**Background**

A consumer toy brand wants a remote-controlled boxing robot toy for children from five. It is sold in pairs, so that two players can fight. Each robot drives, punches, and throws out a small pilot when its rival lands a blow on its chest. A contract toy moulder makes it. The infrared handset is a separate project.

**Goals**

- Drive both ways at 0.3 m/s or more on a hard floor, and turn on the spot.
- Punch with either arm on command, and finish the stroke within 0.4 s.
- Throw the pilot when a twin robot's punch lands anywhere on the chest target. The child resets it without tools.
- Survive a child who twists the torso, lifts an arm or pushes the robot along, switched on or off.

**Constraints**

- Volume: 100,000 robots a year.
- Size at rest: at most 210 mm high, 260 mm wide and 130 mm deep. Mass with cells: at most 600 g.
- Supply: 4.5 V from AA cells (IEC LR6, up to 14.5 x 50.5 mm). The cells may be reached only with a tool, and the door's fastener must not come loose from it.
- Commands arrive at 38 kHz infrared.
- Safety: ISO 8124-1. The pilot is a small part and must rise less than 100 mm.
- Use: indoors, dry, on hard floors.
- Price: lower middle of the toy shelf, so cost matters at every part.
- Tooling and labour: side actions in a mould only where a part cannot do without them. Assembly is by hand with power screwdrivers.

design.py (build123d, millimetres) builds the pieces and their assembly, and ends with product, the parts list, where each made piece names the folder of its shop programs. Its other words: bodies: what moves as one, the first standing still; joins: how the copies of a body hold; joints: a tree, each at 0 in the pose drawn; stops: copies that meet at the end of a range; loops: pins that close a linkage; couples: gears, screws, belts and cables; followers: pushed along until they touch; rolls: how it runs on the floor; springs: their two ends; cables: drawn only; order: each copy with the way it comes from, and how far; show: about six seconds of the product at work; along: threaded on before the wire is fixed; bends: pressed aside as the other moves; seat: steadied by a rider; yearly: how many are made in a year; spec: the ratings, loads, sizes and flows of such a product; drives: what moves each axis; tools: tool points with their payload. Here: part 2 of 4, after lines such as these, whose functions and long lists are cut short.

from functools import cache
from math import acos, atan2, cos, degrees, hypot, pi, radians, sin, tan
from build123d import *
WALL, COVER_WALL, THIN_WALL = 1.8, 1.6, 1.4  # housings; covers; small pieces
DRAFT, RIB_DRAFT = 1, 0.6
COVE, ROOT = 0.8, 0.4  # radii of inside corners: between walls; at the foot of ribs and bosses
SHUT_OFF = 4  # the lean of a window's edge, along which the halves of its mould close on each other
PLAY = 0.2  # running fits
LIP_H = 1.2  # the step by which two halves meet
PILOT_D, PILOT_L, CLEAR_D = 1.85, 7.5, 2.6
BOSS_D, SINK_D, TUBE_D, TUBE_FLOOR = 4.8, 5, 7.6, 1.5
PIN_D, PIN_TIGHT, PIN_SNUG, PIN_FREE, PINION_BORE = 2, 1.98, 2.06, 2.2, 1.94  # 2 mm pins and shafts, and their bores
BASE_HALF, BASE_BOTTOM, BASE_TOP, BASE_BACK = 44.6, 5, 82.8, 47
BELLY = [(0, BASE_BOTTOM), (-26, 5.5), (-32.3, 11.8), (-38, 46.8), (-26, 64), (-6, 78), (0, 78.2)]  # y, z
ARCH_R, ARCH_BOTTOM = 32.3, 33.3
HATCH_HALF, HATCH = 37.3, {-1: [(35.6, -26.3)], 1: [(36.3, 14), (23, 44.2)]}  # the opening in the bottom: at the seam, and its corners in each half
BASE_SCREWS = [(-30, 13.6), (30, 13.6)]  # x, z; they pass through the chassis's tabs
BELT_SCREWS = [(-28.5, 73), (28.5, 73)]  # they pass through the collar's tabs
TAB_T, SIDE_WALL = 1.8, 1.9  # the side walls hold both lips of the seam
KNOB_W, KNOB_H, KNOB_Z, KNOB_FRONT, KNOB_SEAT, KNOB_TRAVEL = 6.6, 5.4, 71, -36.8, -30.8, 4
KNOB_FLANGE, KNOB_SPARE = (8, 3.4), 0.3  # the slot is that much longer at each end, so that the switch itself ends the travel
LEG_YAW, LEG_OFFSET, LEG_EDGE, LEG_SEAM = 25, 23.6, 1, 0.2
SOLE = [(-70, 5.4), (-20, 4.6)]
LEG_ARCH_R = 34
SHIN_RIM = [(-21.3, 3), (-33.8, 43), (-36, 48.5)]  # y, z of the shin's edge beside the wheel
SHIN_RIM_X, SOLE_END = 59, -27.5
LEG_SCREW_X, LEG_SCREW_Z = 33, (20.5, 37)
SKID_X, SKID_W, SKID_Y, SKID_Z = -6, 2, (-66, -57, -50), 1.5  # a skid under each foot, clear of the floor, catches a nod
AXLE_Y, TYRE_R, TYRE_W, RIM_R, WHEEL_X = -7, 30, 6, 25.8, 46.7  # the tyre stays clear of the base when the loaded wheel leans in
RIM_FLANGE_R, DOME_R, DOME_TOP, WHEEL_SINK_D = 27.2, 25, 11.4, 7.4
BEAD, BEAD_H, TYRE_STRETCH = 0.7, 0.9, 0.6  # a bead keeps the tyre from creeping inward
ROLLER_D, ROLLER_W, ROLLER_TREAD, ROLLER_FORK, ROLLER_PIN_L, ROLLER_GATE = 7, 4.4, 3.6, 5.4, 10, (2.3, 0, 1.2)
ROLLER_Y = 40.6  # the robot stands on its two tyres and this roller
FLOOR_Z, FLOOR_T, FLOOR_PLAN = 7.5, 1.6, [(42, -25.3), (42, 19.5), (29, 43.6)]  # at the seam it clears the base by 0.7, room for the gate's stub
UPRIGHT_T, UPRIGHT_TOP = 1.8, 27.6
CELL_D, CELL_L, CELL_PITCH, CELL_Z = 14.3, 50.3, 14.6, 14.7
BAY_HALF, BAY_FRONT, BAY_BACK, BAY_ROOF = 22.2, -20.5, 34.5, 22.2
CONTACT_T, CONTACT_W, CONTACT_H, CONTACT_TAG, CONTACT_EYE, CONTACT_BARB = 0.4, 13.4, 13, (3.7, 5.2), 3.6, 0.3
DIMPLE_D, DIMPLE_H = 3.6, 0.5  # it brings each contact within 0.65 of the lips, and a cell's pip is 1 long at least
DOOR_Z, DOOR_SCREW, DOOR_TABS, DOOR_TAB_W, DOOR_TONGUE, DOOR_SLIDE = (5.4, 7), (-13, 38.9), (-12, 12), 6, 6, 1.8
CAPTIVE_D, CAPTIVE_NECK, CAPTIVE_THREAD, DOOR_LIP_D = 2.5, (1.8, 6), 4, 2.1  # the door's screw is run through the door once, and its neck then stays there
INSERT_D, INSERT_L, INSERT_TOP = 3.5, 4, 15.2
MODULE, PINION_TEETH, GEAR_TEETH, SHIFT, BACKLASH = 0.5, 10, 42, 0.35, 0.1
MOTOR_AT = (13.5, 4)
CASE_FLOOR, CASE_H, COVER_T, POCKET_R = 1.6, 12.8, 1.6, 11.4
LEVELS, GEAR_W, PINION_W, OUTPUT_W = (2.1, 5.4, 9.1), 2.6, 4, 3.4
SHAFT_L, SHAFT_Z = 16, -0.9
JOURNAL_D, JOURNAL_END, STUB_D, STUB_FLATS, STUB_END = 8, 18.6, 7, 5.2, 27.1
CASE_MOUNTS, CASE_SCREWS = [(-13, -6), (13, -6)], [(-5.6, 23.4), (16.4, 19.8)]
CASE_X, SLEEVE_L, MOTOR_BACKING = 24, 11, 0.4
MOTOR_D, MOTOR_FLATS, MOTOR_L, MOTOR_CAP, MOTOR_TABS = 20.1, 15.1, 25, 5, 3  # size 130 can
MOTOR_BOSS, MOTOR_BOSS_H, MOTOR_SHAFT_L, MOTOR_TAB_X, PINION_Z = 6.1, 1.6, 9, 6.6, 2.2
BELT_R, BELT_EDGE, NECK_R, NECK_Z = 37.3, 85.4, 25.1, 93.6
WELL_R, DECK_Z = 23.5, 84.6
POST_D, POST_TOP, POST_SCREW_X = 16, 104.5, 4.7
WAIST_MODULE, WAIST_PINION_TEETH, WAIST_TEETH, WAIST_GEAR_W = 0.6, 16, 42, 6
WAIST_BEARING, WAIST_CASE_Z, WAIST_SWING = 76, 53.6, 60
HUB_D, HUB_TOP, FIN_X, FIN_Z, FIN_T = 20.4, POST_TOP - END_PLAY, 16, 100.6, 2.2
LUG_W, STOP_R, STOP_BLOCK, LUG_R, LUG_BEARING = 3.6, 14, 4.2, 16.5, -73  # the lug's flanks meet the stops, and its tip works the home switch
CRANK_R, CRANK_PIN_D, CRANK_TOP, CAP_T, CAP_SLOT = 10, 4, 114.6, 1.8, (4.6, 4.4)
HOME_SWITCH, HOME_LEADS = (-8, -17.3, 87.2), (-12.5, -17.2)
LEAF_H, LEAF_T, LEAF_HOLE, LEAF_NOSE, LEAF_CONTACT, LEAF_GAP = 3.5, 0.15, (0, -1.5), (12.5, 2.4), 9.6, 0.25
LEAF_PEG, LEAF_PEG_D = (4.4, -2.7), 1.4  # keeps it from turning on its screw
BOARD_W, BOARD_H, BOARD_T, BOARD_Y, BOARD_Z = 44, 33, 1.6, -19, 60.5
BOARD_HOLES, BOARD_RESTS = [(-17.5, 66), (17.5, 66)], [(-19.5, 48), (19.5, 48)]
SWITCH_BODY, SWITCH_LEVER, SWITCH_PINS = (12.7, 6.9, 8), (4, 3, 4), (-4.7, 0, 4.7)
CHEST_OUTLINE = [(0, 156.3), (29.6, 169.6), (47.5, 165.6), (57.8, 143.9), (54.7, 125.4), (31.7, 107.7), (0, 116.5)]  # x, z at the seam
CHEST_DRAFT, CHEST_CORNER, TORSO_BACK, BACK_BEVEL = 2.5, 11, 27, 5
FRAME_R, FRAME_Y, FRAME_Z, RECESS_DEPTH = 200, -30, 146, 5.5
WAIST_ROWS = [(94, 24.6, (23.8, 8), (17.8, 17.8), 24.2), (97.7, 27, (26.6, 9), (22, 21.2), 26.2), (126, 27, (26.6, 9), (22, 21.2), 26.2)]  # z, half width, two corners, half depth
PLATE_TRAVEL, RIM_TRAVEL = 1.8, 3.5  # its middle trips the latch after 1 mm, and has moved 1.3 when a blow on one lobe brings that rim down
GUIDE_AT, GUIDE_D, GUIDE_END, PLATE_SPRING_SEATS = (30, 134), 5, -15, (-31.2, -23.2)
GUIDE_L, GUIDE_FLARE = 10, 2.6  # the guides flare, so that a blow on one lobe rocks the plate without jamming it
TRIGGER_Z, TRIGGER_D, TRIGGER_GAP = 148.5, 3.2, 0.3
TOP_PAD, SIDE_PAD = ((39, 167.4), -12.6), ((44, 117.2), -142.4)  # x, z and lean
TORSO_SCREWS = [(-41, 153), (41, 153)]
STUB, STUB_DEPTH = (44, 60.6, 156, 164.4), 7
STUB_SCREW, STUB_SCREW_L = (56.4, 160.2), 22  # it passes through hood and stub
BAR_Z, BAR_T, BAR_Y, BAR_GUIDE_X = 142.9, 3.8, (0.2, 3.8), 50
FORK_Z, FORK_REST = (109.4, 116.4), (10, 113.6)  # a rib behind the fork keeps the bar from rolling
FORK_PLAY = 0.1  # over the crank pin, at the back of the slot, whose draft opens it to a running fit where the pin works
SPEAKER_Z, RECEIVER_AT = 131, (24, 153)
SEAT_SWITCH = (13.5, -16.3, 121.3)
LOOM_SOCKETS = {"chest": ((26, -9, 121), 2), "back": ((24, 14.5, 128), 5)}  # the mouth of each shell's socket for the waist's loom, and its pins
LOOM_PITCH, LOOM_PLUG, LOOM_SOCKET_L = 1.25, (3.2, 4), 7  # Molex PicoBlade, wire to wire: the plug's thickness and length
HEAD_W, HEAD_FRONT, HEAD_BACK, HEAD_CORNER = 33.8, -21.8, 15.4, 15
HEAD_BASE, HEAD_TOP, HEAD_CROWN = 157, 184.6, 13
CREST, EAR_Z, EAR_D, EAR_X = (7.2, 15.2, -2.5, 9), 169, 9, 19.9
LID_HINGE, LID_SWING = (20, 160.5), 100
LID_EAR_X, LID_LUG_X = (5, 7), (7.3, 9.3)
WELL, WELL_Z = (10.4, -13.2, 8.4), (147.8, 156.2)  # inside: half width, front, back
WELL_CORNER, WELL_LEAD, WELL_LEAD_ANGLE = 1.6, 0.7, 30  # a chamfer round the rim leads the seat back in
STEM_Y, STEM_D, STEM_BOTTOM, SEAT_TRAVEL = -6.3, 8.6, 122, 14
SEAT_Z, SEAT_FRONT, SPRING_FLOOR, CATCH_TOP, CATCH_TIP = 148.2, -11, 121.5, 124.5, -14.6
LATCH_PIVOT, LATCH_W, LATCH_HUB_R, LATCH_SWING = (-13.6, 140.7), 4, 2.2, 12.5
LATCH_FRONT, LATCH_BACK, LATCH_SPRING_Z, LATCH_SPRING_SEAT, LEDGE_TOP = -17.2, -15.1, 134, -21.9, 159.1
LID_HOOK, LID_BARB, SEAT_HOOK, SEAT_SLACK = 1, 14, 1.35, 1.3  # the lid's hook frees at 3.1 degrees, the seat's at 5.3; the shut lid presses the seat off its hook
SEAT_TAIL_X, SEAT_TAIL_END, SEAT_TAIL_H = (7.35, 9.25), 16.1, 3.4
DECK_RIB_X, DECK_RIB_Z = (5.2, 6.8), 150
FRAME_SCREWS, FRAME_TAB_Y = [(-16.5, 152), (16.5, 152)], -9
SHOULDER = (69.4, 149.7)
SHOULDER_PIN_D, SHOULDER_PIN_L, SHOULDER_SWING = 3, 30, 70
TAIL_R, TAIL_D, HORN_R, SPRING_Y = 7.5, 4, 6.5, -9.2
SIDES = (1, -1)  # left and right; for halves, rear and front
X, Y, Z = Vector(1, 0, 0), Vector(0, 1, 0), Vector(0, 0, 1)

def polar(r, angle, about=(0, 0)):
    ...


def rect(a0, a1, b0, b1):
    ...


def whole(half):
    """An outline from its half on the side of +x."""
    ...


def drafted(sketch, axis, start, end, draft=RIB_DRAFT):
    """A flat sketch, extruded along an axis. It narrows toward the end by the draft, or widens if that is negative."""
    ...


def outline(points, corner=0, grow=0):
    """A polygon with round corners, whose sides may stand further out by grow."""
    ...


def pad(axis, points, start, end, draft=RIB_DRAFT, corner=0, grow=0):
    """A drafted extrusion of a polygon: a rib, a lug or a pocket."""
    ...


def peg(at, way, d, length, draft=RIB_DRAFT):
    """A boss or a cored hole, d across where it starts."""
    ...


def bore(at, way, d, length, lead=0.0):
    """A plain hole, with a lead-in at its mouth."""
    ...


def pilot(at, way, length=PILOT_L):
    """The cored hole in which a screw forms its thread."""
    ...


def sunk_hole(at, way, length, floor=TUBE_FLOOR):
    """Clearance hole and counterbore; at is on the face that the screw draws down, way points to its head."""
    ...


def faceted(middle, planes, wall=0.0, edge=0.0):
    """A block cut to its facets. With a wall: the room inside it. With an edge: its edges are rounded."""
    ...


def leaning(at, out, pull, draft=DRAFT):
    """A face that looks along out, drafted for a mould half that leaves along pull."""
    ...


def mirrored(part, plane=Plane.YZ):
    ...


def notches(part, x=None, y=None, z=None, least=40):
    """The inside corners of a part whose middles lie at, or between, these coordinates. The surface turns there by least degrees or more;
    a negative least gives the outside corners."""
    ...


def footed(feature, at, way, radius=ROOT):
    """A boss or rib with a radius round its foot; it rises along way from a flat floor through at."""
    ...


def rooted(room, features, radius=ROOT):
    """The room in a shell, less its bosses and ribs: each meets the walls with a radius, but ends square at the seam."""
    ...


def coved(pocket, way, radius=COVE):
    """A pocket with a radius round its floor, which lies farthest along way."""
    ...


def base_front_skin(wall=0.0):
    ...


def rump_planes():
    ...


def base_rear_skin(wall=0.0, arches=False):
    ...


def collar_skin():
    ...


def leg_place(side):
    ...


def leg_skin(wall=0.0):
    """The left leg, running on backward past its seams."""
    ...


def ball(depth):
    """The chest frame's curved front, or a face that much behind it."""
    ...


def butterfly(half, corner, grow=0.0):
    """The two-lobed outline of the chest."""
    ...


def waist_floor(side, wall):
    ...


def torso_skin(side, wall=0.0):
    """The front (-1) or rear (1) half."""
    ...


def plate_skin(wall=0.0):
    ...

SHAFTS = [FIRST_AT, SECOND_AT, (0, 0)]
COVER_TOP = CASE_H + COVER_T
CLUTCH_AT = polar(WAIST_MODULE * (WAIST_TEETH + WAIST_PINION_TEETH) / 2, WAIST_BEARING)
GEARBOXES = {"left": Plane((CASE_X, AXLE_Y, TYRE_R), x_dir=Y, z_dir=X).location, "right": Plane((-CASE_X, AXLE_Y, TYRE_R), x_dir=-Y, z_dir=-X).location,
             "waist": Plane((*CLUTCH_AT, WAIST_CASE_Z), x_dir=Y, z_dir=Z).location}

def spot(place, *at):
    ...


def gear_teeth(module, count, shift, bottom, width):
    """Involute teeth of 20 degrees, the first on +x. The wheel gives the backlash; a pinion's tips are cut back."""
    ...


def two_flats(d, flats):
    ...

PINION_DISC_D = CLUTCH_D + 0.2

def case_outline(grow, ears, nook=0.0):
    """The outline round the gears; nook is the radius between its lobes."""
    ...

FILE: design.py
def make_gear_case():
    pocket = coved(drafted(case_outline(0, False, COVE + THIN_WALL), "z", CASE_H, CASE_FLOOR), -Z)
    seat = Pos(*MOTOR_AT) * coved(drafted(two_flats(MOTOR_D - 0.08, MOTOR_FLATS - 0.08), "z", 0, -SLEEVE_L, -0.55), Z, COVE - 0.1)  # its radius is less than that of the can's rim
    with BuildPart() as case:
        add(drafted(case_outline(THIN_WALL, True, COVE), "z", 0, CASE_H))
        with Locations(MOTOR_AT):  # sleeve for the motor's can
            flange, sleeve = (two_flats(MOTOR_D + 2 * wall, MOTOR_FLATS + 2 * wall) for wall in (THIN_WALL + COVE + 0.2, THIN_WALL + 0.1))
            add([drafted(flange, "z", 0, CASE_FLOOR), footed(drafted(sleeve, "z", 0, -SLEEVE_L), (0, 0, 0), -Z, COVE)])
        fillet(notches(case.part, z=(0.1, CASE_FLOOR)), COVE)
        add([footed(peg((*at, 0), -Z, BOSS_D, 2), (0, 0, 0), -Z) for at in SHAFTS])
        add(pocket, mode=Mode.SUBTRACT)
        posts = [peg((*at, level - PLAY), -Z, 3.9, level - 1, -RIB_DRAFT) for at, level in zip(SHAFTS, LEVELS)]
        add([posts[0], *(footed(post, (0, 0, CASE_FLOOR), Z, COVE) for post in posts[1:])])
        add([seat, bore((*MOTOR_AT, 0), Z, MOTOR_BOSS + 0.3, 3)], mode=Mode.SUBTRACT)
        for at, level in zip(SHAFTS, LEVELS):  # the pins' seats
            add([bore((*at, SHAFT_Z), Z, PIN_TIGHT, 4), peg((*at, SHAFT_Z + 2.8), Z, PIN_TIGHT + 0.02, level, -0.55), peg((*at, level - PLAY), -Z, PIN_D + 0.6, 0.35, 45)], mode=Mode.SUBTRACT)
        add([pilot((*at, CASE_H), -Z, CASE_H - 1.2) for at in CASE_MOUNTS + CASE_SCREWS], mode=Mode.SUBTRACT)
    return case.part


def make_gear_cover():
    tips = [level + GEAR_W + PINION_W + PLAY for level in LEVELS[:2]]
    with BuildSketch() as spigot:  # a rim that locates it in the case
        add(case_outline(-0.1, False))
        add(case_outline(-1.2, False), mode=Mode.SUBTRACT)
        Circle(POCKET_R + 0.8, mode=Mode.SUBTRACT)
    with BuildPart() as cover:
        extrude(Plane.XY.offset(CASE_H) * case_outline(THIN_WALL - 0.1, True), COVER_T)
        extrude(Plane.XY.offset(CASE_H) * spigot.sketch, -1)
        add(peg((0, 0, COVER_TOP), Z, JOURNAL_D + 3.4, JOURNAL_END - PLAY - COVER_TOP))
        for at, tip in zip(SHAFTS, tips):
            add([peg((*at, CASE_H), -Z, 3.7, CASE_H - tip), peg((*at, COVER_TOP), Z, BOSS_D, 1.9)])
            add(bore((*at, tip), Z, PIN_SNUG, SHAFT_Z + SHAFT_L + PLAY - tip, 0.25), mode=Mode.SUBTRACT)
        add(peg((0, 0, CASE_H), Z, JOURNAL_D + PLAY, 7), mode=Mode.SUBTRACT)
        add([bore((*at, CASE_H), Z, CLEAR_D, 3) for at in CASE_MOUNTS + CASE_SCREWS], mode=Mode.SUBTRACT)
    return cover.part


# ---------------------------------------------------------------- wheels and chassis

WHEEL_FLOOR = CASE_X + STUB_END - WHEEL_X


def wheel_skin(wall=0.0):
    face = TYRE_W + 1.3 - wall
    flange = [(DOME_R + 0.6, face - 0.5), (DOME_R + 1.1, face), (RIM_FLANGE_R - 0.3, face), (RIM_FLANGE_R, TYRE_W)]
    seat = [(RIM_R, TYRE_W - 0.03), (RIM_R, BEAD_H), (RIM_R + BEAD, BEAD_H - 0.1), (RIM_R + BEAD - 0.1, 0)]
    with BuildPart() as skin:
        with BuildSketch(Plane.XZ):
            with BuildLine():
                rim = [(RIM_R - wall, TYRE_W - wall), (RIM_R - wall + 0.2, -1)] if wall else flange + seat
                edge = (DOME_R - wall, face - 0.3)
                Polyline(edge, *rim, (0, rim[-1][1]), (0, DOME_TOP - wall))
                TangentArc((0, DOME_TOP - wall), edge, tangent=(1, 0))
            make_face()
        revolve(axis=Axis.Z)
    return skin.part


def make_wheel():
    end = CASE_X + JOURNAL_END + 0.1 - WHEEL_X
    with BuildPart() as room:
        add(wheel_skin(COVER_WALL))
        add([Rot(0, 0, a) * pad("z", rect(-RIM_R, RIM_R, -0.5, 0.5), TYRE_W - 3, DOME_TOP, -RIB_DRAFT) for a in (0, 60, 120)], mode=Mode.SUBTRACT)
    with BuildPart() as wheel:
        add(wheel_skin())
        add(room.part, mode=Mode.SUBTRACT)
        add(peg((0, 0, end), Z, STUB_D + 3, DOME_TOP - 1 - end, -RIB_DRAFT))
        add(drafted(two_flats(STUB_D + 0.1, STUB_FLATS + 0.1), "z", end, WHEEL_FLOOR), mode=Mode.SUBTRACT)
        add([bore((0, 0, 0), Z, CLEAR_D, 9), peg((0, 0, WHEEL_FLOOR + WALL), Z, WHEEL_SINK_D, 8, -DRAFT)], mode=Mode.SUBTRACT)
    return wheel.part


def make_tyre():
    with BuildPart() as tyre:
        add(bore((0, 0, 0), Z, 2 * TYRE_R, TYRE_W))
        fillet(tyre.edges().filter_by(GeomType.CIRCLE), 1.2)
        Hole(RIM_R - TYRE_STRETCH)
        add(peg((0, 0, BEAD_H), -Z, 2 * (RIM_R + BEAD), BEAD_H, -3), mode=Mode.SUBTRACT)
    return tyre.part


def make_roller():
    with BuildPart() as roller:
        add([peg((0, 0, 0), Z * s, ROLLER_D, ROLLER_TREAD / 2, 2) for s in SIDES])
        fillet([roller.edges().sort_by(Axis.Z)[k] for k in (0, -1)], 0.3)
        add(peg(ROLLER_GATE, Z, 1.1, 1, -10), mode=Mode.SUBTRACT)  # the gate's stub lies sunk in this pocket
        Cylinder(PIN_FREE / 2 + 0.5, ROLLER_W)
        Hole(PIN_FREE / 2)
    return roller.part


BAY_RIM, BAY_TOP, UPRIGHT_X = DOOR_Z[1], BAY_ROOF + THIN_WALL, CASE_X + COVER_TOP
WHEEL_MOUNTS = [(s, spot(GEARBOXES[name], *at, COVER_TOP + UPRIGHT_T)) for s, name in zip(SIDES, ("left", "right")) for at in CASE_MOUNTS]
BAY_ENDS = [(BAY_FRONT, 1), (BAY_BACK, -1)]
END_CONTACTS, BRIDGES = ([(way * x, end, way) for end, way in BAY_ENDS] for x in (CELL_PITCH, -CELL_PITCH / 2))


def bay_room():
    return pad("z", rect(-BAY_HALF, BAY_HALF, BAY_FRONT, BAY_BACK), BAY_ROOF, 0, -RIB_DRAFT)


def door_tab_pockets(from_below):
    """Each tab of the door passes under the bay's wall and lies on a bar ahead of it."""
    edge, half = BAY_FRONT - THIN_WALL - 0.3, DOOR_TAB_W / 2 + PLAY
    return [pad("z", rect(x - half, x + half, edge, BAY_FRONT + 1), 4, BAY_RIM + 0.9, 0) if from_below else pad("z", rect(x - half, x + half, edge - 2, edge), BAY_RIM - 0.6, 12, 0) for x in DOOR_TABS]


def chassis_cross_holes():
    """The holes along x, each with the way that its core pin leaves."""
    holes = [(at - X * s * 3, s, CLEAR_D) for s, at in WHEEL_MOUNTS]
    return holes + [(Vector(-6, ROLLER_Y, ROLLER_D / 2), 1, PIN_TIGHT)]


def door_screw_way():
    """The undone screw's tip stays in this slot while the door slides off."""
    with BuildSketch() as slot:
        with Locations((DOOR_SCREW[0], DOOR_SCREW[1] + DOOR_SLIDE / 2)):
            SlotCenterToCenter(DOOR_SLIDE, CAPTIVE_D + 0.3, rotation=90)
    return drafted(slot.sketch, "z", BAY_RIM, INSERT_TOP - INSERT_L)


def make_chassis():
    top = FLOOR_Z + FLOOR_T
    with BuildPart() as bay:
        add(bay_room())
        fillet(bay.faces().sort_by(Axis.Z)[-1].edges().filter_by(Axis.Y), COVE)
        for s, (end, way) in zip(SIDES, BAY_ENDS):
            x = s * CELL_PITCH / 2
            rib = pad("z", rect(x - 0.5, x + 0.5, BAY_FRONT + 3, BAY_BACK - 3), CELL_Z + 3.8, BAY_ROOF + 1, -RIB_DRAFT)  # parts the cells
            add(footed(rib, (0, 0, BAY_ROOF), -Z), mode=Mode.SUBTRACT)
            lip = (end + way * 0.55, end + way * 1.52)  # lips keep the contact plates against the end wall
            for plan in (rect(x - 0.5, x + 0.5, end - way, lip[1]), rect(x - 1.6, x + 1.6, *lip), *(rect(k * (BAY_HALF - 1.9), k * (BAY_HALF + 1), *lip) for k in SIDES)):
                add(pad("z", plan, BAY_ROOF - 9, BAY_ROOF + 1, -RIB_DRAFT), mode=Mode.SUBTRACT)
    with BuildPart() as chassis:
        add(pad("z", whole(FLOOR_PLAN), FLOOR_Z, top, 0, 1))
        add(pad("z", rect(-BAY_HALF, BAY_HALF, BAY_FRONT, BAY_BACK), top, BAY_TOP, corner=1.5, grow=THIN_WALL + 0.2))
        fillet(notches(chassis.part, z=top), COVE)
        add(pad("z", rect(-BAY_HALF - 2.4, BAY_HALF + 2.4, BAY_FRONT - 3.4, BAY_BACK + THIN_WALL), FLOOR_Z, DOOR_Z[0] - 0.2, 0))  # rim round the door
        fillet(notches(chassis.part, z=FLOOR_Z), COVE)
        add(pad("z", rect(-BAY_HALF - 1, BAY_HALF + 1, BAY_FRONT - 1, BAY_BACK + 3), BAY_RIM, 4, 0), mode=Mode.SUBTRACT)
        with BuildSketch(mode=Mode.PRIVATE) as boss:
            with Locations((DOOR_SCREW[0], DOOR_SCREW[1] + 0.5)):
                SlotCenterToCenter(1, 2 * INSERT_D, rotation=90)
        add([drafted(boss.sketch, "z", FLOOR_Z, end) for end in (BAY_RIM, INSERT_TOP)])
        tabs = [pad("z", rect(x - 3.8, x + 3.8, -TAB_T / 2, TAB_T / 2), z + 3.4, top - 0.5, -RIB_DRAFT, grow=-0.04) for x, z in BASE_SCREWS]
        add([footed(tab, (0, 0, top), Z) for tab in tabs])  # the base's halves are screwed together through these
        for s, name in zip(SIDES, ("left", "right")):
            add(pad("z", rect(s * UPRIGHT_X, s * (UPRIGHT_X + UPRIGHT_T), AXLE_Y - 16.4, AXLE_Y + 16.4), TYRE_R - 6, top - 0.5, -RIB_DRAFT))  # carries the gearbox
            add(pad("z", rect(s * UPRIGHT_X, s * (UPRIGHT_X + UPRIGHT_T), AXLE_Y - 16.4, AXLE_Y + 16.4), TYRE_R - 6, UPRIGHT_TOP))
            add([pad("z", rect(s * (UPRIGHT_X - 2.6), s * (UPRIGHT_X + 1), y - 0.6, y + 0.6), top - 0.5, 17) for y in (AXLE_Y - 15, AXLE_Y + 15)])
            fillet(notches(chassis.part, x=(s * (UPRIGHT_X - 3), s * BASE_HALF), z=(top, 17)), COVE)
            add(bore((s * (UPRIGHT_X - 1), AXLE_Y, TYRE_R), X * s, JOURNAL_D + 3.6, 4), mode=Mode.SUBTRACT)
            tail = spot(GEARBOXES[name], *MOTOR_AT, -MOTOR_L - MOTOR_TABS / 2 - MOTOR_BACKING)  # a rib backs each motor
            add(pad("z", rect(tail.X, tail.X - s * THIN_WALL, tail.Y - 3, tail.Y + 3), tail.Z + 2, top - 0.5, -RIB_DRAFT))
        tail = spot(GEARBOXES["waist"], *MOTOR_AT, -MOTOR_L - MOTOR_TABS / 2 - MOTOR_BACKING)
        add(pad("z", rect(tail.X - 3, tail.X + 3, tail.Y - 0.7, tail.Y + 0.7), tail.Z, BAY_ROOF + 0.5, -RIB_DRAFT))
        fillet(notches(chassis.part, x=(-BAY_HALF + 1, BAY_HALF - 1), y=(BAY_FRONT - 5, BAY_BACK), z=(top + 2, BAY_TOP)), ROOT)
        cheek = whole([(2.9, FLOOR_Z), (2.5, 2.4), (1.2, 1.1)])
        for s in SIDES:
            near, far = s * ROLLER_FORK / 2, s * (ROLLER_FORK / 2 + 2)
            add(Pos(0, ROLLER_Y, 0) * (pad("x", cheek, near, far, 0) & pad("z", rect(near, far, -5, 5), FLOOR_Z, 0)))
        add([bay.part, *door_tab_pockets(True), *door_tab_pockets(False), door_screw_way(), bore((*DOOR_SCREW, INSERT_TOP), -Z, INSERT_D - 0.05, INSERT_L, 0.3)], mode=Mode.SUBTRACT)
        add([bore((x, -2, z), Y, CLEAR_D, 4) for x, z in BASE_SCREWS], mode=Mode.SUBTRACT)
        for x, end, way in END_CONTACTS + BRIDGES:  # the contacts' tags are pressed through the roof
            for half, high in ((CONTACT_TAG[0] / 2 + 0.5, BAY_ROOF + 0.5), (CONTACT_TAG[0] / 2 - 0.045, BAY_TOP + 1)):
                add(pad("z", rect(x - half, x + half, end, end + way * 1.2), BAY_ROOF - 0.5, high, 0), mode=Mode.SUBTRACT)
        add([bore(at, X * s, d, 12) for at, s, d in chassis_cross_holes()], mode=Mode.SUBTRACT)
    return chassis.part


def make_battery_door():
    low, high = DOOR_Z
    with BuildPart() as door:
        with BuildSketch(Plane.XY.offset(low)):
            add(outline(rect(-BAY_HALF - 0.8, BAY_HALF + 0.8, BAY_FRONT - 0.8, BAY_BACK + 0.5), 0.8))
            with Locations((DOOR_SCREW[0], DOOR_SCREW[1] - 3)):
                SlotCenterToCenter(6, DOOR_TONGUE, rotation=90)
        extrude(amount=high - low)
        for x in DOOR_TABS:
            tab = [(BAY_FRONT + 1.5, high - 0.5), (BAY_FRONT + 1.5, high), (BAY_FRONT + 0.5, high + 0.7), (BAY_FRONT - 3.2, high + 0.7), (BAY_FRONT - 3.2, high - 0.5)]
            add(pad("x", tab, x - DOOR_TAB_W / 2, x + DOOR_TAB_W / 2, 0))
        add([pad("z", rect(-BAY_HALF + 1, BAY_HALF - 1, y - 0.6, y + 0.6), high, CELL_Z - CELL_D / 2 - 0.1, 0) for y in (BAY_FRONT + 14, BAY_BACK - 14)])
        add([pad("z", rect(-7, 7, y - 0.6, y + 0.6), low - 1, low + 0.4, 0) for y in (BAY_BACK - 9, BAY_BACK - 6.5, BAY_BACK - 4)], mode=Mode.SUBTRACT)  # grip
        add(bore((*DOOR_SCREW, low), Z, DOOR_LIP_D, 3, 0.25), mode=Mode.SUBTRACT)
    return door.part


def contact_outline(bridge):
    half, (tag, long) = (CONTACT_W + bridge * CELL_PITCH) / 2, CONTACT_TAG
    shank = tag / 2 - CONTACT_BARB  # two barbs bite into the bay's roof
    return whole([(half, -CONTACT_H), (half, 0), (shank, 0), (shank, 0.7), (tag / 2, 0.7), (tag / 2, 1.3), (shank, long / 2), *([] if bridge else [(shank, long)])])


def dimples(bridge):
    """One before each cell: it meets a pip, or centres a spring."""
    return [(x, CELL_Z - BAY_ROOF) for x in ([s * CELL_PITCH / 2 for s in SIDES] if bridge else [0])]


def contact(bridge):
    with BuildPart() as plate:
        extrude(outline(contact_outline(bridge), CONTACT_BARB / 2 - 0.02), CONTACT_T)
        for level, mode in ((CONTACT_T, Mode.ADD), (0, Mode.SUBTRACT)):
            add([peg((*at, level), Z, DIMPLE_D + 2 * DIMPLE_H, DIMPLE_H, 45) for at in dimples(bridge)], mode=mode)
        if not bridge:
            with Locations((0, CONTACT_EYE)):
                Hole(0.5)
    return plate.part


def make_bridge_contact():
    return contact(True)


def make_end_contact():
    return contact(False)


# ---------------------------------------------------------------- base, legs and belt

LEG_BACK = Vector(-sin(radians(LEG_YAW)), cos(radians(LEG_YAW)), 0)
LEG_SEAT = 3.1  # from the belly to the heads of the leg screws
TAB_SEAT = TAB_T / 2 + 0.05  # the end of a boss that bears on a tab at the seam


def leg_screw(side, z):
    """Where a leg's screw meets the belly, and the way to its head."""
    (y0, z0), (y1, z1) = BELLY[2:4]
    return Vector(side * LEG_SCREW_X, y0 + (y1 - y0) * (z - z0) / (z1 - z0), z), Vector(side * LEG_BACK.X, LEG_BACK.Y, 0)


def floor_clamps(side):
    """The body stands on the chassis's floor by ribs along its walls, and by a keel under each lower screw boss."""
    top, end = FLOOR_Z + FLOOR_T, BASE_BACK if side > 0 else -35
    low = top + 0.02 + abs(FLOOR_PLAN[-1 if side > 0 else 0][1]) * tan(radians(RIB_DRAFT))  # their draft leads the floor in
    ribs = [pad("y", rect(s * (UPRIGHT_X + UPRIGHT_T + 0.75), s * (BASE_HALF + 1), low, low + 1.1), 0, end, -RIB_DRAFT) for s in SIDES]
    return ribs, [pad("y", rect(x - 0.6, x + 0.6, low, z - 1.5), side * TAB_SEAT, end, -RIB_DRAFT) for x, z in BASE_SCREWS]


def side_steps(grow):
    """The step in the side walls' seam."""
    return [pad("y", rect(s * (BASE_HALF - SIDE_WALL - grow), s * (BASE_HALF - SIDE_WALL + WALL / 2 + grow), a - grow, b + grow), -0.5, LIP_H + grow, 0) for s in SIDES for a, b in ((12, 22), (38, 66))]


def axle_windows():
    """The notches for the wheels' bearings. They run on outward, as the mould's core does."""
    r, mouth = 6.2, 3
    with BuildSketch() as notch:
        with Locations((AXLE_Y, TYRE_R)):
            Circle(r)
        flank = [polar(r, 90 + SHUT_OFF, (AXLE_Y, 0)), (mouth, r / cos(radians(SHUT_OFF)) + (mouth - AXLE_Y) * tan(radians(SHUT_OFF)))]
        add(outline([(y, TYRE_R + s * z) for s in SIDES for y, z in flank[::s]]))
    return [drafted(notch.sketch, "x", s * (BASE_HALF - 3), s * (BASE_HALF + 30), 0) for s in SIDES]


def make_base_front():
    run = KNOB_TRAVEL / 2 + KNOB_SPARE
    ring = rect(-KNOB_W / 2 - run, KNOB_W / 2 + run, KNOB_Z - KNOB_H / 2, KNOB_Z + KNOB_H / 2)
    ribs, keels = floor_clamps(-1)
    bosses = [peg((x, -TAB_SEAT, z), -Y, BOSS_D, 40, -RIB_DRAFT) for x, z in BASE_SCREWS]
    bosses += [peg((x, BOARD_Y, z), -Y, d, 20, -RIB_DRAFT) for spots, d in ((BOARD_HOLES, BOSS_D), (BOARD_RESTS, 2.6)) for x, z in spots]
    with BuildPart() as room:
        add(rooted(rooted(base_front_skin(WALL), ribs, ROOT - 0.1), bosses))
        inside = [pad("y", ring, KNOB_SEAT, -36, -RIB_DRAFT, grow=1.4), *keels, *(peg((x, -TAB_SEAT, z), -Y, BOSS_D, 25, -RIB_DRAFT) for x, z in BELT_SCREWS)]
        for s in SIDES:
            for z in LEG_SCREW_Z:
                at, way = leg_screw(s, z)
                seat = Plane(at + way * LEG_SEAT, z_dir=way)
                inside.append(peg(seat.origin + Y * 3, -Y, 8, 8, -DRAFT).split(seat, Keep.BOTTOM))
        add(inside, mode=Mode.SUBTRACT)
    with BuildPart() as base:
        add(base_front_skin())
        add(room.part, mode=Mode.SUBTRACT)
        add(side_steps(0))
        track = pad("y", rect(-KNOB_FLANGE[0] - run, KNOB_FLANGE[0] + run, KNOB_Z - KNOB_FLANGE[1], KNOB_Z + KNOB_FLANGE[1]), KNOB_SEAT, KNOB_SEAT + 3, -DRAFT, 1, PLAY)
        holes = [track, pad("y", ring, KNOB_SEAT + 0.5, -40, -RIB_DRAFT, grow=0.1), hatch(-1), *axle_windows()]
        for x, z in BASE_SCREWS:
            holes += [pilot((x, -TAB_SEAT, z), -Y, 17), peg((x, -19.5, z), -Y, 2.4, 20, -RIB_DRAFT)]
        holes += [pilot((x, -TAB_SEAT, z), -Y, 13) for x, z in BELT_SCREWS] + [pilot((x, BOARD_Y, z), -Y, 10) for x, z in BOARD_HOLES]
        for s in SIDES:
            for z in LEG_SCREW_Z:
                at, way = leg_screw(s, z)
                with BuildSketch() as slot:
                    with Locations((at.X + way.X * LEG_SEAT / 2, z)):
                        SlotOverall(4.4, CLEAR_D)
                holes.append(drafted(slot.sketch, "y", at.Y - 1, at.Y + 7, -RIB_DRAFT))
        add(holes, mode=Mode.SUBTRACT)
    return base.part


def hatch(side):
    """The opening for the chassis. It runs on downward, as the mould's core does."""
    return pad("z", whole([(HATCH_HALF + 0.1, -side), *HATCH[side]]), -30, FLOOR_Z + 0.3, 0)

def make_base_rear():
    screws = [(x, TAB_SEAT, z) for x, z in BASE_SCREWS + BELT_SCREWS]
    with BuildPart() as arches:
        add(base_rear_skin(0, True))
        for s in SIDES:  # under the arch, the side wall's draft is turned round
            flank = leaning((s * (BASE_HALF - WALL), 0, 0), X * -s, Y, RIB_DRAFT)
            add([faceted((s * (BASE_HALF + 4), 5, 50), rump_planes() + [flank], WALL, COVE), bore((s * BASE_HALF, AXLE_Y, TYRE_R), X * s, 2 * ARCH_R, 20)], mode=Mode.SUBTRACT)
            add(base_rear_skin(0, True) & faceted((0, 20, 50), [flank.offset(-WALL), Plane.YZ.offset(-s)]))
    ribs, keels = floor_clamps(1)
    with BuildPart() as room:
        add(rooted(base_rear_skin(WALL), [peg(at, Y, TUBE_D, BASE_BACK, -RIB_DRAFT) for at in screws] + ribs, ROOT - 0.1))
        add(keels, mode=Mode.SUBTRACT)
    with BuildPart() as base:
        add([base_rear_skin(), arches.part])
        add(room.part, mode=Mode.SUBTRACT)
        add([hole for at in screws for hole in sunk_hole(at, Y, BASE_BACK)], mode=Mode.SUBTRACT)
        add([*side_steps(0.08), hatch(1)], mode=Mode.SUBTRACT)
    return base.part


def make_power_slider():
    with BuildPart() as slider:
        add(pad("y", rect(-KNOB_W / 2, KNOB_W / 2, -KNOB_H / 2, KNOB_H / 2), KNOB_SEAT + 0.1, KNOB_FRONT, DRAFT, 0.6))
        fillet(slider.faces().sort_by(Axis.Y)[0].edges(), 0.4)
        add(pad("y", whole([(KNOB_FLANGE[0], s * KNOB_FLANGE[1]) for s in SIDES]), KNOB_SEAT + 0.1, KNOB_SEAT + 1.3, 0, 1))
        back = BOARD_Y - SWITCH_BODY[2] - 0.1
        add(pad("y", rect(-KNOB_W / 2, KNOB_W / 2, -KNOB_H / 2, KNOB_H / 2), KNOB_SEAT + 1.3, back, 0, 0.6))
        socket = rect(-SWITCH_LEVER[0] / 2, SWITCH_LEVER[0] / 2, -SWITCH_LEVER[1] / 2, SWITCH_LEVER[1] / 2)
        add([pad("y", socket, back, back - 0.4, 40, grow=0.3), pad("y", socket, back, back - 3, 0, grow=-0.02), pad("y", socket, back - 3, KNOB_FRONT + THIN_WALL, grow=-0.02)], mode=Mode.SUBTRACT)
    return slider.part


def leg_seams():
    """What a left leg leaves free for the base, the belt and the wheel, in the leg's frame."""
    wheel = [polar(LEG_ARCH_R, a, (AXLE_Y, TYRE_R)) for a in (92, 135, 225)]
    with BuildSketch() as arch:
        with BuildLine():
            ThreePointArc(*wheel)
            Polyline(wheel[2], (wheel[2][0], -10), (40, -10), (40, wheel[0][1] + 2), wheel[0])
        make_face()
    beside = SHIN_RIM + [(20, SHIN_RIM[-1][1] + 2), (20, SHIN_RIM[0][1])]
    room = [base_front_skin(-LEG_SEAM), bore((0, 0, BASE_TOP - 0.5), Z, 2 * (BELT_R + 0.3), 10), pad("x", rect(-LEG_SEAM, 60, -10, 100), -30, 90, 0),
            drafted(arch.sketch, "x", BASE_HALF - 1, SHIN_RIM_X, 0), pad("x", beside, SHIN_RIM_X - 1, 90, 0),
            drafted(arch.sketch, "x", SHIN_RIM_X - 1, 90, 0) & pad("x", rect(-60, 60, SHIN_RIM[-1][1] - 0.5, 100), 0, 100, 0), pad("x", rect(SOLE_END, 20, -10, 9), -10, BASE_HALF, 0)]
    return [leg_place(1).inverse() * solid for solid in room]


def skid_section():
    return rect(SKID_X - SKID_W / 2, SKID_X + SKID_W / 2, SKID_Z, SOLE[0][1] + 0.6)


@cache
def make_left_leg_cover():
    into_leg = leg_place(1).inverse()
    with BuildPart() as room:
        add(leg_skin(COVER_WALL))
        screws = [spot(into_leg, *leg_screw(1, z)[0]) for z in LEG_SCREW_Z]
        add([peg(at + Y * 2, -Y, BOSS_D, 32, -RIB_DRAFT) for at in screws], mode=Mode.SUBTRACT)
    with BuildPart() as leg:
        add(leg_skin())
        add(room.part, mode=Mode.SUBTRACT)
        for seam in leg_seams():
            add(seam, mode=Mode.SUBTRACT)
        for at in screws:  # the bosses bear on the belly
            add(peg(at + Y * 2, -Y, BOSS_D, 4, -RIB_DRAFT) - into_leg * base_front_skin())
            fillet(notches(leg.part, x=(at.X - 3, at.X + 3), y=(at.Y - 10, at.Y - 30), z=(at.Z - 3, at.Z + 3), least=20), ROOT)
            add(pilot(at + Y * 2, -Y, 20), mode=Mode.SUBTRACT)
        nose, heel, end = SKID_Y
        add(pad("y", skid_section(), end, nose) & pad("x", [(nose, SOLE[0][1] + 0.2), (heel, SKID_Z), (end, 0), (end, 9), (nose, 9)], SKID_X - SKID_W, SKID_X + SKID_W, 0))
    return leg.part


def make_right_leg_cover():
    return mirrored(make_left_leg_cover())


WAIST_MOUNTS = [spot(GEARBOXES["waist"], *at, COVER_TOP) for at in CASE_MOUNTS]
HOME_PLACE = Pos(*HOME_SWITCH)
POST_SCREWS = [(s * POST_SCREW_X, 0) for s in SIDES]


def switch_peg(place, height):
    """The peg that clocks a leaf switch, on a rib from its screw's boss."""
    x, y = LEAF_PEG
    return [place * pad("z", rect(2, x + 0.9, y - 0.9, y + 0.9), 0, -height, -RIB_DRAFT), place * peg((x, y, 0), Z, LEAF_PEG_D - 0.05, 2, 1)]


def collar_underside():
    slope = (NECK_Z - BELT_EDGE) / (BELT_R - NECK_R)
    inner, outer, high = WELL_R + COVER_WALL + 0.1, BELT_R - COVER_WALL, NECK_Z - 2 - slope * 1.5
    with BuildPart() as room:
        with BuildSketch(Plane.XZ) as profile:
            Polygon((inner - 0.2, BASE_TOP - 1), (outer + 0.1, BASE_TOP - 1), (outer, BELT_EDGE - 2 + slope * COVER_WALL), (inner + 1.4, high), (inner, high), align=None)
            fillet(profile.vertices().sort_by(Axis.Y)[2:], COVE)
        revolve(axis=Axis.Z)
    return room.part


def post_bore():
    with BuildPart() as way:  # the leads to the torso pass through it
        add(peg((0, 0, BASE_TOP - 1), Z, POST_D - 2 * COVER_WALL, POST_TOP - BASE_TOP + 1))
        add([pad("z", rect(x - BOSS_D / 2, x + BOSS_D / 2, -BOSS_D / 2, BOSS_D / 2), BASE_TOP - 1, POST_TOP, -RIB_DRAFT, 2) for x, _ in POST_SCREWS], mode=Mode.SUBTRACT)
        fillet([edge for edge in way.edges() if edge.length > POST_TOP - BASE_TOP and hypot(edge.center().X, edge.center().Y) > POST_D / 2 - 2 and 1 < abs(edge.center().Y) < 3], COVE)
    return way.part


def make_belt_collar():
    with BuildPart() as room:
        add(collar_underside())
        tabs = [pad("z", rect(x - 4, x + 3.6, -TAB_T / 2, TAB_T / 2), z - 3.6, NECK_Z, -RIB_DRAFT) for x, z in BELT_SCREWS]
        tubes = [peg(at, Z, TUBE_D - 0.2, NECK_Z - at.Z, -RIB_DRAFT) for at in WAIST_MOUNTS]
        add(tabs + tubes, mode=Mode.SUBTRACT)
    with BuildPart() as collar:
        add(collar_skin())
        add([room.part, coved(peg((0, 0, DECK_Z), Z, 2 * WELL_R - 0.1, 12, -RIB_DRAFT), -Z)], mode=Mode.SUBTRACT)
        add([solid.split(Plane.XY.offset(BASE_TOP), Keep.BOTTOM) for solid in tabs + tubes])
        post, ring = peg((0, 0, DECK_Z), Z, POST_D, POST_TOP - DECK_Z), peg((0, 0, DECK_Z + PLAY), -Z, HUB_D, PLAY, -60)
        add([footed(post, (0, 0, DECK_Z + PLAY), Z), ring])  # the waist's journal and its thrust ring
        for s in SIDES:  # stops: a block each, tied to the wall
            face, back, tie, inner = s * (LUG_W / 2 - 0.05), s * (LUG_W / 2 + STOP_BLOCK), s * (LUG_W / 2 + WALL), STOP_R
            block = [(inner, face), (WELL_R + 0.5, face), (WELL_R + 0.5, tie), (inner + STOP_BLOCK, tie), (inner + STOP_BLOCK, back), (inner, back)]
            add(Rot(0, 0, LUG_BEARING + s * WAIST_SWING) * pad("z", block, DECK_Z, HUB_SPLIT))
        for s in SIDES:
            fillet(notches(collar.part, x=(s * (HUB_D / 2 + 0.5), s * WELL_R), y=(-17, 4), z=(DECK_Z, HUB_SPLIT - 1), least=45), ROOT)
        home = spot(HOME_PLACE, *LEAF_HOLE, 0)
        add([peg(home, -Z, BOSS_D, home.Z - DECK_Z, -RIB_DRAFT), peg((home.X, home.Y, BASE_TOP), -Z, BOSS_D, 2.4), *switch_peg(HOME_PLACE, home.Z - DECK_Z)])
        holes = [post_bore(), bore((*CLUTCH_AT, BASE_TOP), Z, PINION_DISC_D + 0.16, 3, 0.3), pilot(home, -Z, 5.4), bore((*HOME_LEADS, BASE_TOP), Z, 3, 3)]
        holes += [hole for at in WAIST_MOUNTS for hole in sunk_hole(at, Z, 30)] + [bore((x, -2, z), Y, CLEAR_D, 4) for x, z in BELT_SCREWS]
        holes += [hole for at in POST_SCREWS for hole in (pilot((*at, POST_TOP), -Z), peg((*at, BASE_TOP), Z, 2.4, POST_TOP - BASE_TOP - PILOT_L - 1))]
        add(holes, mode=Mode.SUBTRACT)
    return collar.part


HUB_SPLIT = DECK_Z + PLAY + WAIST_GEAR_W


def make_waist_hub():
    low, top = DECK_Z + PLAY, HUB_TOP
    with BuildPart() as hub:
        add([gear_teeth(WAIST_MODULE, WAIST_TEETH, -SHIFT / 2, low, WAIST_GEAR_W), peg((0, 0, HUB_SPLIT), Z, HUB_D, top - HUB_SPLIT)])
        lug = [(HUB_D / 2 - 1, LUG_W / 2), (LUG_R - 0.9, LUG_W / 2), (LUG_R, 0.5)]
        add(Rot(0, 0, LUG_BEARING) * pad("z", lug + [(r, -a) for r, a in lug[::-1]], HUB_SPLIT, low + ROOT))
        add(hub_fins())
        add([peg((0, 0, low), Z, POST_D + PLAY, top - low), peg((0, 0, low), Z, POST_D + 1.2, 0.5, 45)], mode=Mode.SUBTRACT)
        add([bore((s * FIN_X, -2, FIN_Z), Y, CLEAR_D, 4) for s in SIDES], mode=Mode.SUBTRACT)
    return hub.part


def hub_fins():
    """The torso's halves are screwed together through these."""
    low, root = HUB_SPLIT, WAIST_MODULE * WAIST_TEETH / 2 - 1
    fin = whole([(root, low), (root + 0.1, FIN_Z - 4), (FIN_X + 3.4, FIN_Z - 3.4), (FIN_X + 3.3, HUB_TOP)])
    return pad("y", fin, -FIN_T, FIN_T, 0) & pad("z", rect(-30, 30, -FIN_T / 2 - 0.1, FIN_T / 2 + 0.1), low, POST_TOP)


def make_crank_cap():
    with BuildPart() as cap:
        with BuildSketch(Plane.XY.offset(POST_TOP)):
            Circle(HUB_D / 2)
            add(outline(whole([(7, -5), (3.4, -CRANK_R - 2.8)]), 2))
            with Locations((0, CAP_SLOT[0] + HUB_D / 4)):  # open at the back, so that it goes on round the loom
                SlotCenterToCenter(HUB_D / 2, CAP_SLOT[1], rotation=90, mode=Mode.SUBTRACT)
        extrude(amount=CAP_T)
        add(pad("z", rect(-0.7, 0.7, -CRANK_R, -3.5), POST_TOP + CAP_T, POST_TOP + CAP_T + 2))
        add(peg((0, -CRANK_R, POST_TOP + CAP_T), Z, CRANK_PIN_D + 0.1, CRANK_TOP - POST_TOP - CAP_T))
        chamfer(cap.faces().sort_by(Axis.Z)[-1].edges(), 0.4)
        add(bore((0, -4, POST_TOP), -Z, 4.2, 1.5))  # sets it on the post
        add([bore((*at, POST_TOP), Z, CLEAR_D, 3) for at in POST_SCREWS] + [peg((0, -CRANK_R, POST_TOP), Z, 1.8, 7)], mode=Mode.SUBTRACT)
    return cap.part


def make_board():
    with BuildPart() as board:
        with BuildSketch():
            RectangleRounded(BOARD_W, BOARD_H, 1.5)
            with Locations(*[(-x, z - BOARD_Z) for x, z in BOARD_HOLES]):
                Circle(1.35, mode=Mode.SUBTRACT)
            with Locations(*[(x, KNOB_Z - BOARD_Z) for x in SWITCH_PINS]):
                Circle(0.8, mode=Mode.SUBTRACT)
        extrude(amount=BOARD_T)
    return board.part


# ---------------------------------------------------------------- torso

FIN_SCREWS, FIN_SEAT = [(s * FIN_X, FIN_Z) for s in SIDES], FIN_T / 2 + 0.05
GUIDES = [(s * GUIDE_AT[0], GUIDE_AT[1]) for s in SIDES]
SEAT_SWITCH_PLACE = Plane(SEAT_SWITCH, x_dir=-X, z_dir=Y).location
BACK_INSIDE = TORSO_BACK - WALL


def loom_place(name):
    """A socket's mouth; its z axis points out of it, toward the seam."""
    at, _ = LOOM_SOCKETS[name]
    return Plane(at, x_dir=X, z_dir=Y * (1 if at[1] < 0 else -1)).location


def loom_plug_width(name):
    return (LOOM_SOCKETS[name][1] - 1) * LOOM_PITCH + 3


def socket_ribs(name):
    """The socket is glued between them."""
    half = loom_plug_width(name) / 2 + 0.6
    return [loom_place(name) * pad("z", rect(s * (half + 0.08), s * (half + 1.4), -2.4, 2.4), 0, -14, -RIB_DRAFT) for s in SIDES]


def torso_step(grow):
    """The step in the chest's seam."""
    with BuildPart() as step:
        add(drafted(butterfly(CHEST_OUTLINE, CHEST_CORNER, grow - WALL / 2), "y", -0.4, LIP_H + grow, 0))
        add(drafted(butterfly(CHEST_OUTLINE, CHEST_CORNER, -WALL - 0.05 - 3 * grow), "y", -1, 3, 0), mode=Mode.SUBTRACT)
        add(pad("y", rect(-WAIST_ROWS[1][1] - 2 + grow, WAIST_ROWS[1][1] + 2 - grow, 100, 125), -2, 3, 0), mode=Mode.SUBTRACT)
        add([pad("y", rect(s * (TOP_PAD[0][0] - 7 + grow), s * (TOP_PAD[0][0] + 6 - grow), HEAD_BASE, HEAD_TOP), -2, 3, 0) for s in SIDES], mode=Mode.SUBTRACT)
    return step.part


def waist_window(side):
    """The notch in the floor for the hub and its fins. It runs on downward, as the mould's core does."""
    half, deep = 13.4, FIN_SEAT + 0.35
    with BuildSketch() as window:
        Circle(HUB_D / 2 + 0.15)
        add(outline(whole([(half + 2 * deep * tan(radians(SHUT_OFF)), -side * deep), (half, side * deep)])))
    return drafted(window.sketch, "z", FIN_Z - 3.5, WAIST_ROWS[0][0] - 30, 0)


def torso_openings(side):
    """Notches at the seam: for the head, the shoulder stubs' hollows, the punch bar and the waist hub."""
    half, end = HEAD_W / 2 + COVER_WALL + 1, (HEAD_BACK + COVER_WALL + 0.6 if side > 0 else HEAD_FRONT - COVER_WALL - 1.1)
    with BuildSketch() as socket:
        add(outline(whole([(half + 0.3, -side * 3), (half - 0.2, end)])))
        fillet(socket.vertices().sort_by(Axis.Y)[::side][2:], HEAD_CORNER + 2.2)
        add(outline(whole([(EAR_X + 1.3, -side * 3), (EAR_X + 1.1, side * 6)])))
    with BuildPart() as neck:
        add(drafted(socket.sketch, "z", HEAD_BASE - 9, HEAD_TOP, 0))
        split(bisect_by=leaning((0, 0, HEAD_BASE - (5 if side > 0 else 0.55)), -Z, Y * side), keep=Keep.BOTTOM)
        add(pad("z", whole([(10.2, -side * 3), (9.7, LID_HINGE[0] + 4.4 if side > 0 else -21.6)]), HEAD_BASE - 6, HEAD_TOP, 0))
    cuts = [neck.part, waist_window(side)]
    for s in SIDES:
        cuts += [coved(pad("y", rect(s * (STUB[0] - 4), s * STUB[1], *STUB[2:]), -side * 2, side * (STUB_DEPTH - THIN_WALL), DRAFT, COVE, -1.3), Y * side, ROOT)]
        cuts += [bore((s * STUB_SCREW[0], 0, STUB_SCREW[1]), Y * side, CLEAR_D, STUB_DEPTH + 1)]
        cuts += [pad("y", rect(s * 52, s * 60, BAR_Z - BAR_T / 2, BAR_Z + BAR_T / 2), 0 if side < 0 else -1, BAR_Y[1] + 0.5, DRAFT, grow=0.45)]
    return cuts


def make_torso_front():
    switch = spot(SEAT_SWITCH_PLACE, *LEAF_HOLE, 0)
    bosses = [(x, 0, z) for x, z in TORSO_SCREWS] + [(x, -FIN_SEAT, z) for x, z in FIN_SCREWS] + [(x, FRAME_TAB_Y, z) for x, z in FRAME_SCREWS] + [switch]
    inside = [peg(at, -Y, BOSS_D, 28, -RIB_DRAFT) for at in bosses] + [peg((x, GUIDE_END, z), -Y, GUIDE_D + 3.2, GUIDE_L, -RIB_DRAFT) for x, z in GUIDES]
    with BuildPart() as room:
        add(rooted(torso_skin(-1, WALL), inside + socket_ribs("chest")))
        add([pad("y", rect(s * BAR_GUIDE_X - 0.55, s * BAR_GUIDE_X + 0.55, BAR_Z - 3.4, BAR_Z + 3.4), 0, -25, -RIB_DRAFT) for s in SIDES], mode=Mode.SUBTRACT)
        add([*switch_peg(SEAT_SWITCH_PLACE, 8), bore((0, LATCH_SPRING_SEAT, LATCH_SPRING_Z), -Y, 4.6, 3), peg((0, LATCH_SPRING_SEAT - 1, LATCH_SPRING_Z), Y, 2.6, 2.2, 5)], mode=Mode.SUBTRACT)
    with BuildPart() as torso:
        add(torso_skin(-1))
        add([bore((x, PLATE_SPRING_SEATS[1], z), Y, GUIDE_D + 3.2, 2.6) for x, z in GUIDES])  # seats of the plate's springs
        add(room.part, mode=Mode.SUBTRACT)
        add(torso_step(0))
        holes = [pilot(at, -Y, depth) for at, depth in zip(bosses, (18, 18, 20, 20, 13, 13, 5))] + [bore((0, -20, TRIGGER_Z), -Y, TRIGGER_D + 0.8, 8)]
        holes += [peg((x, GUIDE_END, z), -Y, GUIDE_D + 0.3, GUIDE_L, -GUIDE_FLARE) for x, z in GUIDES]
        add(holes + torso_openings(-1), mode=Mode.SUBTRACT)
    return torso.part


def make_torso_rear():
    screws = [(x, 0, z) for x, z in TORSO_SCREWS] + [(x, FIN_SEAT, z) for x, z in FIN_SCREWS]
    tubes = [peg(at, Y, TUBE_D, TORSO_BACK, -RIB_DRAFT) for at in screws]
    inside = socket_ribs("back") + [pad("y", rect(-LID_EAR_X[1], LID_EAR_X[1], DECK_RIB_Z - 1.7, DECK_RIB_Z - 0.3), LID_HINGE[0] - 0.5, TORSO_BACK, -RIB_DRAFT)]  # bears the lid's hinge
    rest = pad("y", rect(-FORK_REST[0], FORK_REST[0], FORK_REST[1] - 0.6, FORK_REST[1] + 0.6), BAR_Y[1] + 0.1, TORSO_BACK, -RIB_DRAFT)
    guides = [pad("y", rect(s * BAR_GUIDE_X - 0.55, s * BAR_GUIDE_X + 0.55, BAR_Z - 4.4, BAR_Z + 4.4), 0, TORSO_BACK, -RIB_DRAFT) for s in SIDES]
    ties = [pad("y", rect(x - 2.9, x + 2.9, z - 6, z), FIN_SEAT, TORSO_BACK, -RIB_DRAFT) for x, z in FIN_SCREWS]  # from the lower tubes to the floor
    holders = [peg((0, BACK_INSIDE - 3, SPEAKER_Z), Y, SPEAKER_D + 2.6, 4, -DRAFT),
               pad("y", rect(RECEIVER_AT[0] - 4.3, RECEIVER_AT[0] + 4.3, RECEIVER_AT[1] - 3, RECEIVER_AT[1] + 4.8), BACK_INSIDE - 3, TORSO_BACK, -DRAFT)]
    room, floor = torso_skin(1, WALL), waist_floor(1, WALL)
    for features, radius in ((tubes[:2] + inside, ROOT), ([rest], ROOT - 0.1), (guides, ROOT + 0.1)):
        room = rooted(room, features, radius)
    with BuildPart() as hollow:
        add(room)
        add(tubes[2:] + [footed(tie, floor.origin, -floor.z_dir) for tie in ties] + [footed(holder, (0, BACK_INSIDE, 0), -Y) for holder in holders], mode=Mode.SUBTRACT)
    with BuildPart() as torso:
        add(torso_skin(1))
        add([hollow.part, torso_step(0.08)], mode=Mode.SUBTRACT)
        holes = [hole for at in screws for hole in sunk_hole(at, Y, TORSO_BACK)]
        holes += [pad("y", rect(s * BAR_GUIDE_X - 2, s * BAR_GUIDE_X + 2, BAR_Z - BAR_T / 2, BAR_Z + BAR_T / 2), BAR_Y[1] + 0.1, -1, -RIB_DRAFT, grow=0.1) for s in SIDES]
        holes += [bore((0, BACK_INSIDE - 1, SPEAKER_Z), -Y, SPEAKER_D + PLAY, 3), coved(bore((0, BACK_INSIDE, SPEAKER_Z), -Y, SPEAKER_D - 3.4, 2), Y, ROOT)]
        grille = [(0, 0)] + [polar(r, 360 * k / n) for r, n in ((5, 7), (10, 14)) for k in range(n)]
        holes += [bore((x, BACK_INSIDE - 1, SPEAKER_Z + z), Y, 3, 4) for x, z in grille]
        holes += [pad("y", rect(RECEIVER_AT[0] - 3.1, RECEIVER_AT[0] + 3.1, RECEIVER_AT[1] - 4, RECEIVER_AT[1] + 3.6), BACK_INSIDE, BACK_INSIDE - 3, 0)]
        holes += [bore((RECEIVER_AT[0], BACK_INSIDE - 1, RECEIVER_AT[1]), Y, 4.8, 4)]
        add(holes + torso_openings(1), mode=Mode.SUBTRACT)
    return torso.part


def behind_plate():
    return ball(RECESS_DEPTH - RIM_TRAVEL)


def make_chest_plate():
    tip, stop = LATCH_FRONT - TRIGGER_GAP, FRAME_Y + RECESS_DEPTH - PLATE_TRAVEL
    with BuildPart() as room:
        add(plate_skin(COVER_WALL))
        add([peg((x, PLATE_SPRING_SEATS[0], z), -Y, GUIDE_D + 2.6, 8, -DRAFT) for x, z in GUIDES] + [peg((0, FRAME_Y + 3, TRIGGER_Z), -Y, TRIGGER_D + 0.4, 14, -RIB_DRAFT)], mode=Mode.SUBTRACT)
    with BuildPart() as plate:
        add(plate_skin())
        add([room.part, behind_plate()], mode=Mode.SUBTRACT)
        add([peg((x, GUIDE_END, z), -Y, GUIDE_D, GUIDE_END - PLATE_SPRING_SEATS[0], -RIB_DRAFT) for x, z in GUIDES])
        with BuildPart() as trigger:
            add(peg((0, tip, TRIGGER_Z), -Y, TRIGGER_D - 0.2, tip - FRAME_Y, -RIB_DRAFT))
            fillet(trigger.edges().sort_by(Axis.Y)[-1], 1.2)
        add(pad("y", rect(-4.6, 4.6, TRIGGER_Z - 0.5, TRIGGER_Z + 0.5), stop, FRAME_Y - 9, -RIB_DRAFT) & plate_skin(COVER_WALL / 2))  # ends the trigger's stroke
        add([pilot((x, GUIDE_END, z), -Y, 18.5) for x, z in GUIDES], mode=Mode.SUBTRACT)
    return plate.part


BAR_STROKE = CRANK_R * sin(radians(WAIST_SWING))
TAIL_AT = polar(TAIL_R, -90 - SHOULDER_SWING / 2, SHOULDER)
BAR_NOSE = TAIL_AT[0] - ((TAIL_D + BAR_T) ** 2 / 4 - (TAIL_AT[1] - BAR_Z) ** 2) ** 0.5 - 0.09


def fork_end():
    """Behind the fork, the bar's lower end slopes."""
    return leaning((0, BAR_Y[0], FORK_Z[0]), -Z, Y, SHUT_OFF)


def fork_slot():
    half = (CRANK_PIN_D + FORK_PLAY) / 2
    return pad("y", rect(-half, half, FORK_Z[0] - 2, FORK_Z[1] - COVER_WALL), BAR_Y[1], -CRANK_R - 4, -RIB_DRAFT)


def make_punch_bar():
    """The fixed crank pin runs in its fork, so that it moves toward the shoulder that swings forward."""
    half = CRANK_PIN_D / 2 + WALL
    with BuildSketch() as front:
        with Locations((0, BAR_Z)):
            SlotCenterToCenter(2 * BAR_NOSE, BAR_T)
        add(outline(whole([(16, BAR_Z), (half, BAR_Z - 16), (half, FORK_Z[0])])))
        add(outline(whole([(9, BAR_Z - 2.6), (0, BAR_Z - 14.5)]), 1), mode=Mode.SUBTRACT)
    with BuildPart() as bar:
        add([drafted(front.sketch, "y", *BAR_Y), pad("y", rect(-half, half, *FORK_Z), BAR_Y[0], -CRANK_R - 2.6)])
        add(fork_slot(), mode=Mode.SUBTRACT)
        split(bisect_by=fork_end(), keep=Keep.BOTTOM)
    return bar.part


# ---------------------------------------------------------------- cockpit but for helmet and visor

SLOT_HALF_W = LATCH_W / 2 + PLAY
FRAME_SPLIT, LEDGE_END = WELL_Z[1], LATCH_FRONT - PLAY
FRAME_PINS = [(SLOT_HALF_W + 2.1, LATCH_PIVOT), (LID_EAR_X[1], LID_HINGE)]  # the mouths at which the pins go in


def on_ledge(y):
    """The chin's ledge slopes round the latch's pivot, so that the lid's pull neither opens nor jams it."""
    return LEDGE_TOP + (y - LEDGE_END) * tan(radians(LID_BARB))


@cache
def frame_skin():
    half, front, back = WELL
    with BuildPart() as skin:
        add(pad("z", rect(-half, half, front, back), FRAME_SPLIT, WELL_Z[0] - THIN_WALL, DRAFT, 3, THIN_WALL + 0.1))
        add(peg((0, STEM_Y, WELL_Z[0]), -Z, STEM_D + 3.5, WELL_Z[0] - SPRING_FLOOR + THIN_WALL))
        ears = pad("z", rect(-SLOT_HALF_W - 2.2, SLOT_HALF_W + 2.2, LATCH_PIVOT[0] - 3.1, STEM_Y), FRAME_SPLIT, CATCH_TOP + 3)
        add([ears, pad("z", rect(-FRAME_SCREWS[1][0] - 3.5, FRAME_SCREWS[1][0] + 3.5, FRAME_TAB_Y - 0.05, FRAME_TAB_Y + TAB_T), FRAME_SPLIT, FRAME_SCREWS[0][1] - 3.5)])
        fillet(notches(skin.part), COVE)
        add(pad("z", rect(-LID_EAR_X[1], LID_EAR_X[1], back, LID_HINGE[0] + 3.8), FRAME_SPLIT, FRAME_SPLIT - 2.2, 0))
        floor, end = WELL_Z[0] - THIN_WALL, LID_HINGE[0] + 2.5  # the deck's ribs run down to the well's floor, against a push on the open lid
        gusset = pad("x", [(back, FRAME_SPLIT), (back, floor), (back + 3, floor), (end - 5, DECK_RIB_Z), (end + 1, DECK_RIB_Z), (end + 1, FRAME_SPLIT)], -half, half, 0)
        add([pad("z", rect(s * DECK_RIB_X[0], s * DECK_RIB_X[1], back, end), FRAME_SPLIT - 2, floor) & gusset for s in SIDES])
        fillet(notches(skin.part, x=(-DECK_RIB_X[0] - 0.2, DECK_RIB_X[0] + 0.2), y=(back, end - 1)), COVE)
    return skin.part


def frame_rooms():
    """The seat's well with its lead-in, the stem's bore, the latch's slot and the gaps for the seat's tails."""
    half, front, back = WELL
    gaps = [pad("z", rect(s * (SEAT_TAIL_X[0] - PLAY), s * (SEAT_TAIL_X[1] + PLAY), back - 2, back + 3), HEAD_BASE - SEAT_TAIL_H - 0.8, FRAME_SPLIT, -SHUT_OFF) for s in SIDES]
    plan = rect(-half, half, front, back)
    well, stem = pad("z", plan, FRAME_SPLIT, WELL_Z[0], DRAFT, WELL_CORNER), peg((0, STEM_Y, WELL_Z[0]), -Z, STEM_D + 0.6, WELL_Z[0] - SPRING_FLOOR)
    mouth = pad("z", plan, FRAME_SPLIT, FRAME_SPLIT - 2 * WELL_LEAD, WELL_LEAD_ANGLE, WELL_CORNER + WELL_LEAD, WELL_LEAD)
    return gaps + [coved(well, -Z), mouth, coved(stem, -Z, ROOT), pad("z", rect(-SLOT_HALF_W, SLOT_HALF_W, -22, STEM_Y), SPRING_FLOOR, FRAME_SPLIT, -RIB_DRAFT, grow=-0.1)]
